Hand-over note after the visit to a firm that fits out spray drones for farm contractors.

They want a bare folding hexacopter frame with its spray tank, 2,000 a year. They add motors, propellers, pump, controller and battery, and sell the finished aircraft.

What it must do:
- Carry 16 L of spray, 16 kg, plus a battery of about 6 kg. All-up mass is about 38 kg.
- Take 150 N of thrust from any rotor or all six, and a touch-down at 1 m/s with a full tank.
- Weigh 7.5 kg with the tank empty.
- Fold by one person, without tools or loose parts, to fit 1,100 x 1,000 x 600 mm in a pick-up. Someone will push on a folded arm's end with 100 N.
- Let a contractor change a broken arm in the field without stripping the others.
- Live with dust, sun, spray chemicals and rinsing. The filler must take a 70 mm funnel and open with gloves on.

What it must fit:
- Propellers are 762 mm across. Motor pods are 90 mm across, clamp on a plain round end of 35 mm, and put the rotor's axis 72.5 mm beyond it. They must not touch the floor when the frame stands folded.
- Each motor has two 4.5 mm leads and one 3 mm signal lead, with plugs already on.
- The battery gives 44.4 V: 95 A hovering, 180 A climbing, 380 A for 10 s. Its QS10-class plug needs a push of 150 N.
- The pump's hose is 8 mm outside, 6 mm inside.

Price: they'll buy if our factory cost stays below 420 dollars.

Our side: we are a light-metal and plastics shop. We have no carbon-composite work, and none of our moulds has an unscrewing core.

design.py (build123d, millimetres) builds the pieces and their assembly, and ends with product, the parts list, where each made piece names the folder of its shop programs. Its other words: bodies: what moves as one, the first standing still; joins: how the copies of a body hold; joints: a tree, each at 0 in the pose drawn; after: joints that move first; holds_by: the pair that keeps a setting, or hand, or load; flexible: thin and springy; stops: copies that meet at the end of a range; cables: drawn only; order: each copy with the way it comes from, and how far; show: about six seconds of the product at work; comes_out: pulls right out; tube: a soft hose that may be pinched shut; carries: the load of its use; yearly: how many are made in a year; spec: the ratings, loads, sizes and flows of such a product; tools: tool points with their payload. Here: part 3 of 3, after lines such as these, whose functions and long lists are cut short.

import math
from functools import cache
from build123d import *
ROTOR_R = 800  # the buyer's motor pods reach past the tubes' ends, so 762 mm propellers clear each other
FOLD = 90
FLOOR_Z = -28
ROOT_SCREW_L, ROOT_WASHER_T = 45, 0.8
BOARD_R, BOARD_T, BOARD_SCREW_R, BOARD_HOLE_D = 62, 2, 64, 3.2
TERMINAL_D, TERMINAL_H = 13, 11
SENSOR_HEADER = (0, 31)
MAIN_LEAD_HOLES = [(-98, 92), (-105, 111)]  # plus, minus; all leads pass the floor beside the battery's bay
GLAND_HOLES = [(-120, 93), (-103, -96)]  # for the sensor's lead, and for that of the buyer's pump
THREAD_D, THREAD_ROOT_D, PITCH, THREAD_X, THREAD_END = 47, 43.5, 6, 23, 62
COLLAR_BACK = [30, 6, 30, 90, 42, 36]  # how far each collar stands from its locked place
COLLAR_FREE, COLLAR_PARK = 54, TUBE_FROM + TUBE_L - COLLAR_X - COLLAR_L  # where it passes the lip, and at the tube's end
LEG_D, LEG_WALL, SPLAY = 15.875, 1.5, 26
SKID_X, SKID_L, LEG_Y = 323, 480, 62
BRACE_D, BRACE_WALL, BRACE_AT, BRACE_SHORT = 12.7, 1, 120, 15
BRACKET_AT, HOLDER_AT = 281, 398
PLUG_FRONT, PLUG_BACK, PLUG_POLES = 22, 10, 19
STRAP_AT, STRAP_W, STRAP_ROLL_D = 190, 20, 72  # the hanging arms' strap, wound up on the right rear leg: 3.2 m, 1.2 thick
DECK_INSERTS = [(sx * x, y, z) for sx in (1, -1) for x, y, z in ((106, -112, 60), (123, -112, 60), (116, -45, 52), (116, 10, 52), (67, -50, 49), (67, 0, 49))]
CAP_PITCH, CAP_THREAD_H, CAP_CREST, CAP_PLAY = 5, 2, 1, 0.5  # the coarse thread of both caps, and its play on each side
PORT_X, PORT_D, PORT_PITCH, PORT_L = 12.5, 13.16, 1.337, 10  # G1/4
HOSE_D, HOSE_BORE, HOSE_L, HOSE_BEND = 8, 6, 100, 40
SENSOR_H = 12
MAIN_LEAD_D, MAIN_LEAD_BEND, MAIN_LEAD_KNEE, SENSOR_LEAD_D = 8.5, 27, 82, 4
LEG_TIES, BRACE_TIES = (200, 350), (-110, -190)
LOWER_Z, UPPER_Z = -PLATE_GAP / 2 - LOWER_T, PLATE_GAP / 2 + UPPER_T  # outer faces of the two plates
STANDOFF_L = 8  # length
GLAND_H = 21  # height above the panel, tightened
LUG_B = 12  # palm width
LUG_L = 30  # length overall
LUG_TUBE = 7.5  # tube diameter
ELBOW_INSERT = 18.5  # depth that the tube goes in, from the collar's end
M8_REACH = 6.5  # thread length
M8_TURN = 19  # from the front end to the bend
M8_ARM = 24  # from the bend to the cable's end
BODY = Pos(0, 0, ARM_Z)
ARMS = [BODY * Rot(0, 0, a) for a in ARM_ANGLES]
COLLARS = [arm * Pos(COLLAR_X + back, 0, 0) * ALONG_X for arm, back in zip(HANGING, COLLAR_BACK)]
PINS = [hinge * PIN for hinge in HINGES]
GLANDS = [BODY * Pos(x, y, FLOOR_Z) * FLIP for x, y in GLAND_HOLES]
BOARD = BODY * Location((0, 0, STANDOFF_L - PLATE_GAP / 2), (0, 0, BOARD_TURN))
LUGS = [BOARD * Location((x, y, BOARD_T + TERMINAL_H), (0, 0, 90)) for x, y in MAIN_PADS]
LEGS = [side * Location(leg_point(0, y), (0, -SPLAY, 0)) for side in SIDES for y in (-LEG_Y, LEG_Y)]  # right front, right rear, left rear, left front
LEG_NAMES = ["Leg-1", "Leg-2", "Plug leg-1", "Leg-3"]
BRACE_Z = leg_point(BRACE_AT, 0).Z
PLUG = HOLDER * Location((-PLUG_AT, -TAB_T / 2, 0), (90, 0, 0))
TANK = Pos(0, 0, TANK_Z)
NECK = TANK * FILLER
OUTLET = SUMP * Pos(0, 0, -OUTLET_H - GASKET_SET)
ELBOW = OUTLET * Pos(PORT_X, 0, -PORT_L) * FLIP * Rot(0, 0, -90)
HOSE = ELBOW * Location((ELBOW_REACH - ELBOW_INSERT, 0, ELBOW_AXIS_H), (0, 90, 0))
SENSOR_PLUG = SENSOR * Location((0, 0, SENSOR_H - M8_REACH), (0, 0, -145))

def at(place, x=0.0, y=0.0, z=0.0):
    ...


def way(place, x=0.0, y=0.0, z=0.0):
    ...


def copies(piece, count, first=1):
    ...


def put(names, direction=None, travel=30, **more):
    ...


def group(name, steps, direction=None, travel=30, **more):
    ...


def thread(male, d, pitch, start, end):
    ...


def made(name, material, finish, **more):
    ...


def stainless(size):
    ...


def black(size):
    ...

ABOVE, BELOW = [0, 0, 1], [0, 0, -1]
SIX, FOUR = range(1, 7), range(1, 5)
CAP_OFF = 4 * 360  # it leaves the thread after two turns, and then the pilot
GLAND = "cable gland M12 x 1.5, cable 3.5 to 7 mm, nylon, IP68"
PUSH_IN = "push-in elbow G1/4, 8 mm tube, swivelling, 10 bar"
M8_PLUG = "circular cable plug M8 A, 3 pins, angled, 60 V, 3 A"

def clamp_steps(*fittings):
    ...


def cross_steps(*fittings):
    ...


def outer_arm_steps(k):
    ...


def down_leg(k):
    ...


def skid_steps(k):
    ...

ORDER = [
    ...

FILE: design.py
    *[put(name, down_leg(k), 40) for k, name in enumerate(LEG_NAMES, 1)], *cross_steps(*copies("Leg socket", 4)), *clamp_steps(*copies("Leg socket", 4)),
    *group("main plug", [put("Plug holder-1"), put("Main plug-1", way(PLUG, z=1)), put(copies("Plug screw", 2), way(PLUG, z=1), 15), put(copies("Plug nut", 2), way(PLUG, z=-1), 10)], down_leg(3), HOLDER_AT + 20),
    *cross_steps("Plug holder-1"), put(copies("Lead grommet", 2), BELOW, 10), put(copies("Main lug", 2), ABOVE, 20), put(copies("Lug screw", 2), ABOVE),
    put("Hatch plate-1", ABOVE), put(copies("Hatch screw", 6), ABOVE, 15), put(copies("Rim seal", 6), ABOVE),
    *group("canopy", [put("Canopy-1"), put(copies("Canopy insert", 6), BELOW, 20)], ABOVE, 40), put(copies("Canopy screw", 6), BELOW, 45),
    *[put(f"Tank bracket-{k}", down_leg(k), BRACKET_AT + 30) for k in FOUR], *cross_steps(*copies("Tank bracket", 4)),
    put("Arm strap-1", down_leg(2), STRAP_AT + 30),  # wound up, with its sewn eye round the leg
    put(copies("Brace tee base", 2) + copies("Brace tee cover", 2, 3), [0, -1, 0], 20), put(copies("Cross brace", 2), [0, 1, 0], 20),
    put(copies("Brace tee cover", 2) + copies("Brace tee base", 2, 3), [0, 1, 0], 20), *cross_steps(*copies("Brace tee base", 4)), *clamp_steps(*copies("Brace tee base", 4)),
    *skid_steps(1), *skid_steps(2),
    *group("tank", [  # it slides in from the front, between the legs
        put("Tank-1"), put(copies("Deck insert", len(DECK_INSERTS)), ABOVE, 15), put(copies("Mount insert", 4), BELOW, 15), put("Filler neck-1", way(NECK, z=1), 15), put("Outlet neck-1", BELOW, 15),
    ], path=[[0, 0, 10], [0, -450, 0]]),
    put(copies("Tank washer", 4), BELOW), put(copies("Tank screw", 4), BELOW), *clamp_steps(*copies("Tank bracket", 4)),
    *group("outlet", [
        put("Outlet cap-1"), put("Outlet gasket-1", ABOVE), put("Strainer-1", ABOVE), put("Liquid sensor-1", BELOW), put(["Elbow stud-1", "Elbow body-1", "Elbow collar-1"], BELOW),
    ], BELOW, lead=CAP_PITCH, at=at(OUTLET)),
    put("Outlet hose-1", way(HOSE, z=1)), put(["Sensor plug-1", "Sensor plug ring-1"], BELOW), put(copies("Leg tie", 2) + copies("Brace tie", 2), in_place="tied"),
    *group("filler cap", [put("Filler cap-1"), put("Filler gasket-1", way(NECK, z=-1)), put("Vent valve-1", way(NECK, z=-1))], way(NECK, z=1), lead=CAP_PITCH, at=at(NECK)),
    *[step for k in SIX for step in outer_arm_steps(k)],
]


def collar_turn(k, back):
    """The collar's joint value at which it stands so far from its locked place."""
    return (COLLAR_BACK[k - 1] - back) / PITCH * 360


def main_lead(lug, hole, pole, high):
    """From its lug out between two arms at the height given, down through its grommet, and round into the plug."""
    bend, corner, knee = MAIN_LEAD_BEND, Vector(at(BODY, *hole, high)), at(lug, MAIN_LEAD_KNEE)
    out = Vector(corner.X - knee[0], corner.Y - knee[1]).normalized()
    return [
        ["frame", at(lug, LUG_L - LUG_B / 2, 0, LUG_TUBE / 2), way(lug, x=1)], ["frame", at(Pos(corner - bend * out)), way(BODY, *out)],
        ["frame", at(BODY, *hole, high - bend), BELOW], ["frame", at(BODY, *hole, FLOOR_Z - 2), BELOW],
        ["frame", at(PLUG, pole, bend, -PLUG_BACK - bend), way(PLUG, y=-1)], ["frame", at(PLUG, pole, 0, -PLUG_BACK), way(PLUG, z=1)],
    ]


def sensor_lead():
    leg, off, on_brace = LEGS[2], -(LEG_D + SENSOR_LEAD_D) / 2 - 0.3, BRACE_Z + (BRACE_D + SENSOR_LEAD_D) / 2 + 0.3
    up_leg = way(leg, z=1)
    return [
        ["frame", at(SENSOR_PLUG, M8_ARM, 0, M8_TURN), way(SENSOR_PLUG, x=1)], ["frame", [-70, 40, BRACE_Z - 6], [-0.6, 0.45, 0.65]],
        *[["frame", [x, LEG_Y, on_brace], [-1, 0, 0]] for x in BRACE_TIES],
        ["frame", at(leg, -6, off - 8, BRACE_AT + 45), [-0.2, 0, 1]], ["frame", at(leg, 0, off, LEG_TIES[0]), up_leg], ["frame", at(leg, 0, off - 7, BRACKET_AT), up_leg],
        ["frame", at(leg, 0, off, LEG_TIES[1]), up_leg], ["frame", at(leg, -16, off - 4, HOLDER_AT - 12), way(leg, -0.3, -0.2, 1)],
        ["frame", at(GLANDS[0], z=GLAND_H), ABOVE], ["frame", at(BODY, *GLAND_HOLES[0], LOWER_Z), ABOVE], ["frame", at(BOARD, 14, 137, 2), way(BOARD, -0.4, -1)],
        ["frame", at(BOARD, 0, 90, 3), way(BOARD, y=-1)], ["frame", at(BOARD, 0, SENSOR_HEADER[1] + 14, BOARD_T + 20), way(BOARD, y=-1)], ["frame", at(BOARD, *SENSOR_HEADER, BOARD_T + 6), BELOW],
    ]


product = {
    "name": "16 L folding hexacopter spray frame",
    "yearly": 2000,
    "pieces": {
        **made("Canopy", "ASA", "#e6e9e6 plastic"),
        **made("Lower shell", "ASA", "#e6e9e6 plastic"),
        **made("Rim seal", "rubber EPDM", "#b4b8b4 rubber"),
        **made("Arm boot", "rubber EPDM", "black rubber"),
        **made("Socket gasket", "foam", "#242528 foam"),
        **made("Lower plate", "aluminium 6061-T6", "#1c1d1e anodised aluminium"),
        **made("Upper plate", "aluminium 6061-T6", "#1c1d1e anodised aluminium"),
        **made("Hatch plate", "phenolic laminate", "#1d1e20 plastic"),
        **made("Spacer", "aluminium 6061-T6", "aluminium"),
        **made("Power board", "FR4", "black plastic"),
        **made("Inner arm", "aluminium A380", "#222427 paint"),
        **made("Arm bung", "rubber EPDM", "black rubber"),
        **made("Fixed hinge half", "aluminium A380", "#1a1b1d paint"),
        **made("Moving hinge half", "aluminium A380", "#1a1b1d paint"),
        **made("Stop pad", "rubber EPDM", "black rubber"),
        **made("Outer tube", "aluminium 7075-T6", "#232426 anodised aluminium"),
        **made("Tube guard", "rubber EPDM", "black rubber"),
        **made("Collar", "aluminium 6061-T6", "#1c1d1e anodised aluminium"),
        **made("Leg socket", "aluminium A380", "#1a1b1d paint"),
        **made("Leg", "aluminium 6061-T6", "#1c1d1e anodised aluminium"),
        **made("Plug leg", "aluminium 6061-T6", "#1c1d1e anodised aluminium"),
        **made("Skid", "aluminium 6061-T6", "#1c1d1e anodised aluminium"),
        **made("Cross brace", "aluminium 6061-T6", "#1c1d1e anodised aluminium"),
        **made("Skid tee", "PA6-GF30", "#1a1b1d plastic"),
        **made("Brace tee base", "PA6-GF30", "#1a1b1d plastic"),
        **made("Brace tee cover", "PA6-GF30", "#1a1b1d plastic"),
        **made("Tank bracket", "aluminium A380", "#1a1b1d paint"),
        **made("Plug holder", "PA6-GF30", "#1a1b1d plastic"),
        **made("Skid sleeve", "foam", "#242528 foam"),
        **made("Tank", "HDPE", "#efeee4 plastic"),
        **made("Outlet neck", "HDPE", "#efeee4 plastic"),
        **made("Filler neck", "HDPE", "#efeee4 plastic"),
        **made("Filler cap", "PP", "#f1f0ea plastic"),
        **made("Filler gasket", "foam", "#242528 foam"),
        **made("Outlet cap", "PP", "#1a1b1d plastic"),
        **made("Outlet gasket", "rubber EPDM", "black rubber"),
        **made("Strainer", "PP", "white plastic"),
        "Root screw": {"bought": f"socket cap screw M4 x {ROOT_SCREW_L} with captive washer 8 x {ROOT_WASHER_T}, A4-80", "material": "stainless steel A4", "finish": "stainless steel", "grams": 5.2,
                       "threads": [thread(True, 4, 0.7, (0, 0, ROOT_WASHER_T - ROOT_SCREW_L + 20), (0, 0, ROOT_WASHER_T - ROOT_SCREW_L))]},
        "Lug screw": stainless("ISO7380 M6x10"),
        "Hatch screw": stainless("ISO7380 M3x8"),
        "Plug screw": stainless("ISO7380 M3x12"),
        "Shell screw": stainless("ISO7380 M3x8"),
        "Canopy screw": stainless("ISO7380 M3x8"),
        "Sleeve screw": stainless("ISO7380 M3x8"),
        "Standoff screw": stainless("ISO7380 M3x6"),
        "Board screw": stainless("ISO7380 M3x6"),
        "Tube screw": black("ISO7380 M4x8"),
        "Socket screw": stainless("ISO7380 M4x10"),
        "Clamp screw": black("ISO4762 M3x14"),
        "Cross screw": black("ISO7380 M3x25"),
        "Tank screw": black("ISO4762 M5x12"),
        "Clamp nut": black("ISO10511 M3"),
        "Cross nut": black("ISO10511 M3"),
        "Plug nut": stainless("ISO10511 M3"),
        "Root nut": stainless("CLINCH M4"),
        "Hatch nut": stainless("CLINCH M3"),
        "Shell nut": stainless("CLINCH M3"),
        "Tank washer": black("ISO7089 M5"),
        "Canopy insert": {"bought": "INSERT M3x6"},
        "Deck insert": {"bought": "INSERT M4x8"},
        "Mount insert": {"bought": "INSERT M5x10"},
        "Joint ring": {"bought": "ORING 34x2", "material": "rubber EPDM"},
        "Pivot screw": {"bought": "shoulder screw 6 x 30, M5, ISO 7379, A2 stainless", "material": "stainless steel A2", "finish": "blackened steel", "grams": 10.4, "threads": [thread(True, 5, 0.8, (0, 0, -2.4), (0, 0, -9.5))]},
        "Pivot nut": {"bought": "flange nut M5 with nylon ring, DIN 6926, A2 stainless", "material": "stainless steel A2", "finish": "blackened steel", "grams": 2.1, "threads": [thread(False, 5, 0.8, (0, 0, 0), (0, 0, 5.6))]},
        "Pivot bush": {"bought": "flanged plain bush 6 x 8 x 8, flange 12, plastic", "material": "filled pa6 with solid lubricant", "finish": "dark grey plastic", "grams": 0.35},
        "Board standoff": {"bought": "hexagon standoff M3 x 8, female-female, 5.5 across flats, brass", "material": "brass", "finish": "brass", "grams": 1.41, "threads": [thread(False, 3, 0.5, (0, 0, 0), (0, 0, STANDOFF_L))]},
        "Gland body": {"bought": GLAND, "material": "pa6", "finish": "black plastic", "grams": 2, "threads": [thread(True, 12, 1.5, (0, 0, 1), (0, 0, -7))]},
        "Gland seal": {"bought": GLAND, "material": "rubber", "finish": "black rubber", "grams": 0.6},
        "Gland dome nut": {"bought": GLAND, "material": "pa6", "finish": "black plastic", "grams": 1.3},
        "Gland locknut": {"bought": GLAND, "material": "pa6", "finish": "black plastic", "grams": 1, "threads": [thread(False, 12, 1.5, (0, 0, -2), (0, 0, -7))]},
        "Gland stopper": {"bought": "blanking pin 7 mm for a cable gland M12, nylon", "material": "pa6", "finish": "black plastic", "grams": 0.8},
        "Lead grommet": {"bought": "rubber grommet for a 14 mm hole, 14 x 8, 2 mm panel", "material": "rubber EPDM", "finish": "black rubber", "grams": 1.2},
        "Main lug": {"bought": "bare ring terminal 16 mm2, M6", "material": "copper, tinned", "finish": "tin", "grams": 4.9},
        "Main terminal": {"bought": "solder-in power terminal M6, 13 x 11, 250 A", "material": "brass", "finish": "tin", "grams": 11, "threads": [thread(False, 6, 1, (0, 0, TERMINAL_H), (0, 0, TERMINAL_H - 9.6))]},
        "Vent valve": {"bought": "duckbill-umbrella valve 14 mm, opens inward at 3 mbar and outward at 20, for a 3 mm wall", "material": "silicone", "finish": "white rubber", "grams": 0.3},
        "Skid plug": {"bought": "tube end plug or cap, plug for tube dia. 16 x 1-2", "material": "polyethylene", "finish": "black plastic", "grams": 1},
        "Leg tie": {"bought": "cable tie 3.6 x 140, nylon, 180 N", "material": "pa66", "finish": "black plastic", "grams": 0.7, "flexible": True},
        "Brace tie": {"bought": "cable tie 3.6 x 140, nylon, 180 N", "material": "pa66", "finish": "black plastic", "grams": 0.7, "flexible": True},
        "Arm strap": {"bought": "webbing strap 20 x 1.2, 3.2 m long, UV-stabilised PP, with sewn eye and side-release buckle", "material": "PP", "finish": "black plastic", "grams": 50},
        "Main plug": {"bought": "panel plug QS10 class, 2 poles, 60 V 180 A, 400 A for 10 s, anti-spark, keyed", "material": "pa66", "finish": "black plastic", "grams": 50},
        "Liquid sensor": {"bought": "optical liquid level sensor G1/4 with seal, 5 V 15 mA, M8 socket", "material": "polysulfone", "finish": "black plastic", "grams": 6,
                          "threads": [thread(True, PORT_D, PORT_PITCH, (0, 0, 0), (0, 0, -7)), thread(False, 8, 1, (0, 0, SENSOR_H), (0, 0, SENSOR_H - 7))]},
        "Sensor plug": {"bought": M8_PLUG, "material": "pa66", "finish": "black plastic", "grams": 3},
        "Sensor plug ring": {"bought": M8_PLUG, "material": "brass, nickel plated", "finish": "nickel", "grams": 2.7, "threads": [thread(True, 8, 1, (0, 0, 0), (0, 0, M8_REACH))]},
        "Elbow stud": {"bought": PUSH_IN, "material": "brass", "finish": "nickel", "grams": 15.6, "threads": [thread(True, PORT_D, PORT_PITCH, (0, 0, 0), (0, 0, -7))]},
        "Elbow body": {"bought": PUSH_IN, "material": "pbt", "finish": "black plastic", "grams": 5.6},
        "Elbow collar": {"bought": PUSH_IN, "material": "pom", "finish": "#2850c8 plastic", "grams": 0.42},
        "Outlet hose": {"bought": f"polyurethane hose {HOSE_D} x {HOSE_BORE}, {HOSE_L} long", "material": "TPU", "finish": "clear", "grams": 2.7, "tube": HOSE_D, "flexible": True},
    },
    "bodies": {
        "frame": ["Lower plate-1"],
        **{f"outer arm {k}": [f"Moving hinge half-{k}", f"Outer tube-{k}", f"Tube screw-{k}", f"Tube guard-{k}", *copies("Pivot bush", 2, 2 * k - 1)] for k in SIX},
        **{f"collar {k}": [f"Collar-{k}", f"Joint ring-{k}"] for k in SIX},
        "filler cap": ["Filler cap-1", "Filler gasket-1", "Vent valve-1"],
        "outlet elbow": ["Elbow body-1", "Outlet hose-1"],
        "hose release": ["Elbow collar-1"],
    },
    "joins": [
        *[[f"Spacer-{n}", f"Inner arm-{(n + 5) // 6}", "glue"] for n in range(1, 37)],
        *[[f"Fixed hinge half-{k}", f"Inner arm-{k}", "glue"] for k in SIX],
        *[[f"Moving hinge half-{k}", f"Outer tube-{k}", "glue"] for k in SIX],
        *[[f"Arm bung-{k}", f"Inner arm-{k}", "press"] for k in SIX],
        *[[f"Tube guard-{k}", f"Outer tube-{k}", "press"] for k in SIX],
        *[[f"Pivot bush-{n}", f"Moving hinge half-{(n + 1) // 2}", "press"] for n in range(1, 13)],
        *[[f"Stop pad-{k}", f"Fixed hinge half-{k}", "glue"] for k in SIX],
        *[[name, "Lower plate-1", "press"] for name in copies("Root nut", 36) + copies("Shell nut", 6)],
        *[[name, "Upper plate-1", "press"] for name in copies("Hatch nut", 6)],
        *[[name, "Power board-1", "solder"] for name in copies("Main terminal", 2)],
        ["Gland stopper-1", "Gland seal-2", "press"],
        *[[name, "Lower shell-1", "glue"] for name in copies("Socket gasket", 4) + copies("Rim seal", 6)],  # self-adhesive
        # The knurled inserts are melted in with a hot tip, not pressed cold
        *[[f"Canopy insert-{k}", "Canopy-1", "press"] for k in SIX],
        *[[name, "Tank-1", "press"] for name in copies("Deck insert", len(DECK_INSERTS)) + copies("Mount insert", 4)],
        *[[f"{fitting}-{k}", name, "clamp"] for k, name in enumerate(LEG_NAMES, 1) for fitting in ("Leg socket", "Tank bracket", "Skid tee")],
        *[[f"{piece}-{k}", f"Skid-{(k + 1) // 2}", "press"] for k in FOUR for piece in ("Skid sleeve", "Skid plug")],
        *[[f"Leg tie-{k}", "Plug leg-1", "tie"] for k in (1, 2)],
        *[[f"Brace tie-{k}", "Cross brace-2", "tie"] for k in (1, 2)],
        ["Arm strap-1", "Leg-2", "press"],  # wound tight
        *[[f"{neck} neck-1", "Tank-1", "weld"] for neck in ("Filler", "Outlet")],
        ["Filler gasket-1", "Filler cap-1", "press"],
        ["Vent valve-1", "Filler cap-1", "snap"],
        ["Outlet hose-1", "Elbow body-1", "press"],  # the elbow's own grab ring and O-ring hold and seal it
    ],
    "joints": [
        # A hanging arm rests on its stop by its weight, and in transport the strap holds it there; the collar holds it only once it is lifted level.
        *[{"name": f"fold {k}", "type": "hinge", "on": "frame", "moves": f"outer arm {k}", "at": at(pin), "axis": way(pin, z=-1), "range": [0, FOLD],
           "after": {f"collar {k}": collar_turn(k, max(COLLAR_FREE, COLLAR_BACK[k - 1]))}, "holds_by": [f"Collar-{k}", f"Fixed hinge half-{k}"]} for k, pin in enumerate(PINS, 1)],
        # A collar turns only on its last 31 mm; behind the thread it just slides on the tube, where its O-ring parks it
        *[{"name": f"collar {k}", "type": "screw", "on": f"outer arm {k}", "moves": f"collar {k}", "at": at(place), "axis": ABOVE, "pitch": PITCH,
           "range": [collar_turn(k, COLLAR_PARK), collar_turn(k, 0)], "comes_out": True, "holds_by": [f"Joint ring-{k}", f"Outer tube-{k}"]} for k, place in enumerate(COLLARS, 1)],
        {"name": "filler cap", "type": "screw", "on": "frame", "moves": "filler cap", "at": at(NECK), "axis": way(NECK, z=1), "pitch": CAP_PITCH, "range": [0, CAP_OFF], "comes_out": True},
        {"name": "outlet elbow", "type": "hinge", "on": "frame", "moves": "outlet elbow", "at": at(ELBOW), "axis": BELOW, "range": [-20, 200], "holds_by": ["Elbow body-1", "Elbow stud-1"]},
        {"name": "hose release", "type": "slide", "on": "outlet elbow", "moves": "hose release", "at": at(HOSE, z=ELBOW_INSERT), "axis": way(HOSE, z=-1), "range": [0, 1]},
    ],
    "stops": [
        *[{"joint": f"fold {k}", "at": 0, "between": [f"Moving hinge half-{k}", f"Stop pad-{k}"]} for k in SIX],
        *[{"joint": f"fold {k}", "at": FOLD, "between": [f"Outer tube-{k}", f"Fixed hinge half-{k}"]} for k in SIX],
        *[{"joint": f"collar {k}", "at": collar_turn(k, 0), "between": [f"Collar-{k}", f"Moving hinge half-{k}"]} for k in SIX],
    ],

    # Supply: the buyer's 12 cells, 44.4 V, enter at the main plug on the rear left leg: 95 A hovering, 180 A in a hard climb, 380 A for 10 s at full thrust.
    # They slide in from the rear, between tank and shell, where a room 185 wide, 230 long and 100 high is free of leads and glands.
    # The pack brings its own protection. The rotors' lines have no fuse, as one that blew would bring the aircraft down.
    # Two 16 mm2 silicone leads are bolted to the power board: six female XT90 sockets for the rotor drives (63 A at most), and XT30 sockets behind
    # 58 V blade fuses for the pump (7.5 A) and the controller (3 A), with a lamp. The pump's lead leaves by the front gland.
    # 5 V comes back from the buyer's controller on J10, and feeds the liquid sensor through its 3-core lead on J11.
    # The six rotor signals pass from J10 to a header beside each XT90. There is no wired stop: pulling the main plug cuts all.
    "cables": [
        {"d": MAIN_LEAD_D, "finish": "red rubber", "through": main_lead(LUGS[0], MAIN_LEAD_HOLES[0], PLUG_POLES / 2, 2)},
        {"d": MAIN_LEAD_D, "finish": "black rubber", "through": main_lead(LUGS[1], MAIN_LEAD_HOLES[1], -PLUG_POLES / 2, 10.5)},
        {"d": SENSOR_LEAD_D, "finish": "black rubber", "through": sensor_lead()},
    ],
    "order": ORDER,
    "show": [
        {"move": {f"collar {k}": collar_turn(k, max(COLLAR_FREE, COLLAR_BACK[k - 1])) for k in SIX}, "seconds": 1.2},
        {"move": {f"fold {k}": FOLD for k in SIX}, "seconds": 2},
        {"move": {f"collar {k}": collar_turn(k, 0) for k in SIX}, "seconds": 1.6},
        {"move": {"filler cap": CAP_OFF}, "seconds": 0.9},
        {"move": {"filler cap": 0}, "seconds": 0.9},
    ],
    "tools": [{"on": "Tank-1", "at": at(TANK, y=-30, z=-30), "payload_kg": 16}],
    "carries": [{"on": ["Tank-1"], "newtons": 220}],  # 16 L and a 6 kg battery
    "spec": {
        "grams": 7500,
        "volts": 44.4,
        "loads": [
            {"on": "Fixed hinge half-1", "newtons": 150, "way": ABOVE, "at": at(ARMS[0], ROTOR_R)},
            {"joint": "fold 1", "newtons": 100},  # a hand that pushes the hanging arm against its stop
            {"on": "Main plug-1", "newtons": 150, "way": way(PLUG, z=-1), "at": at(PLUG, z=PLUG_FRONT)},
        ],
        "flows": [{"of": "water", "bar": 0.03, "in": at(NECK, z=8), "out": at(HOSE, z=10), "bore": 5}],
    },
}
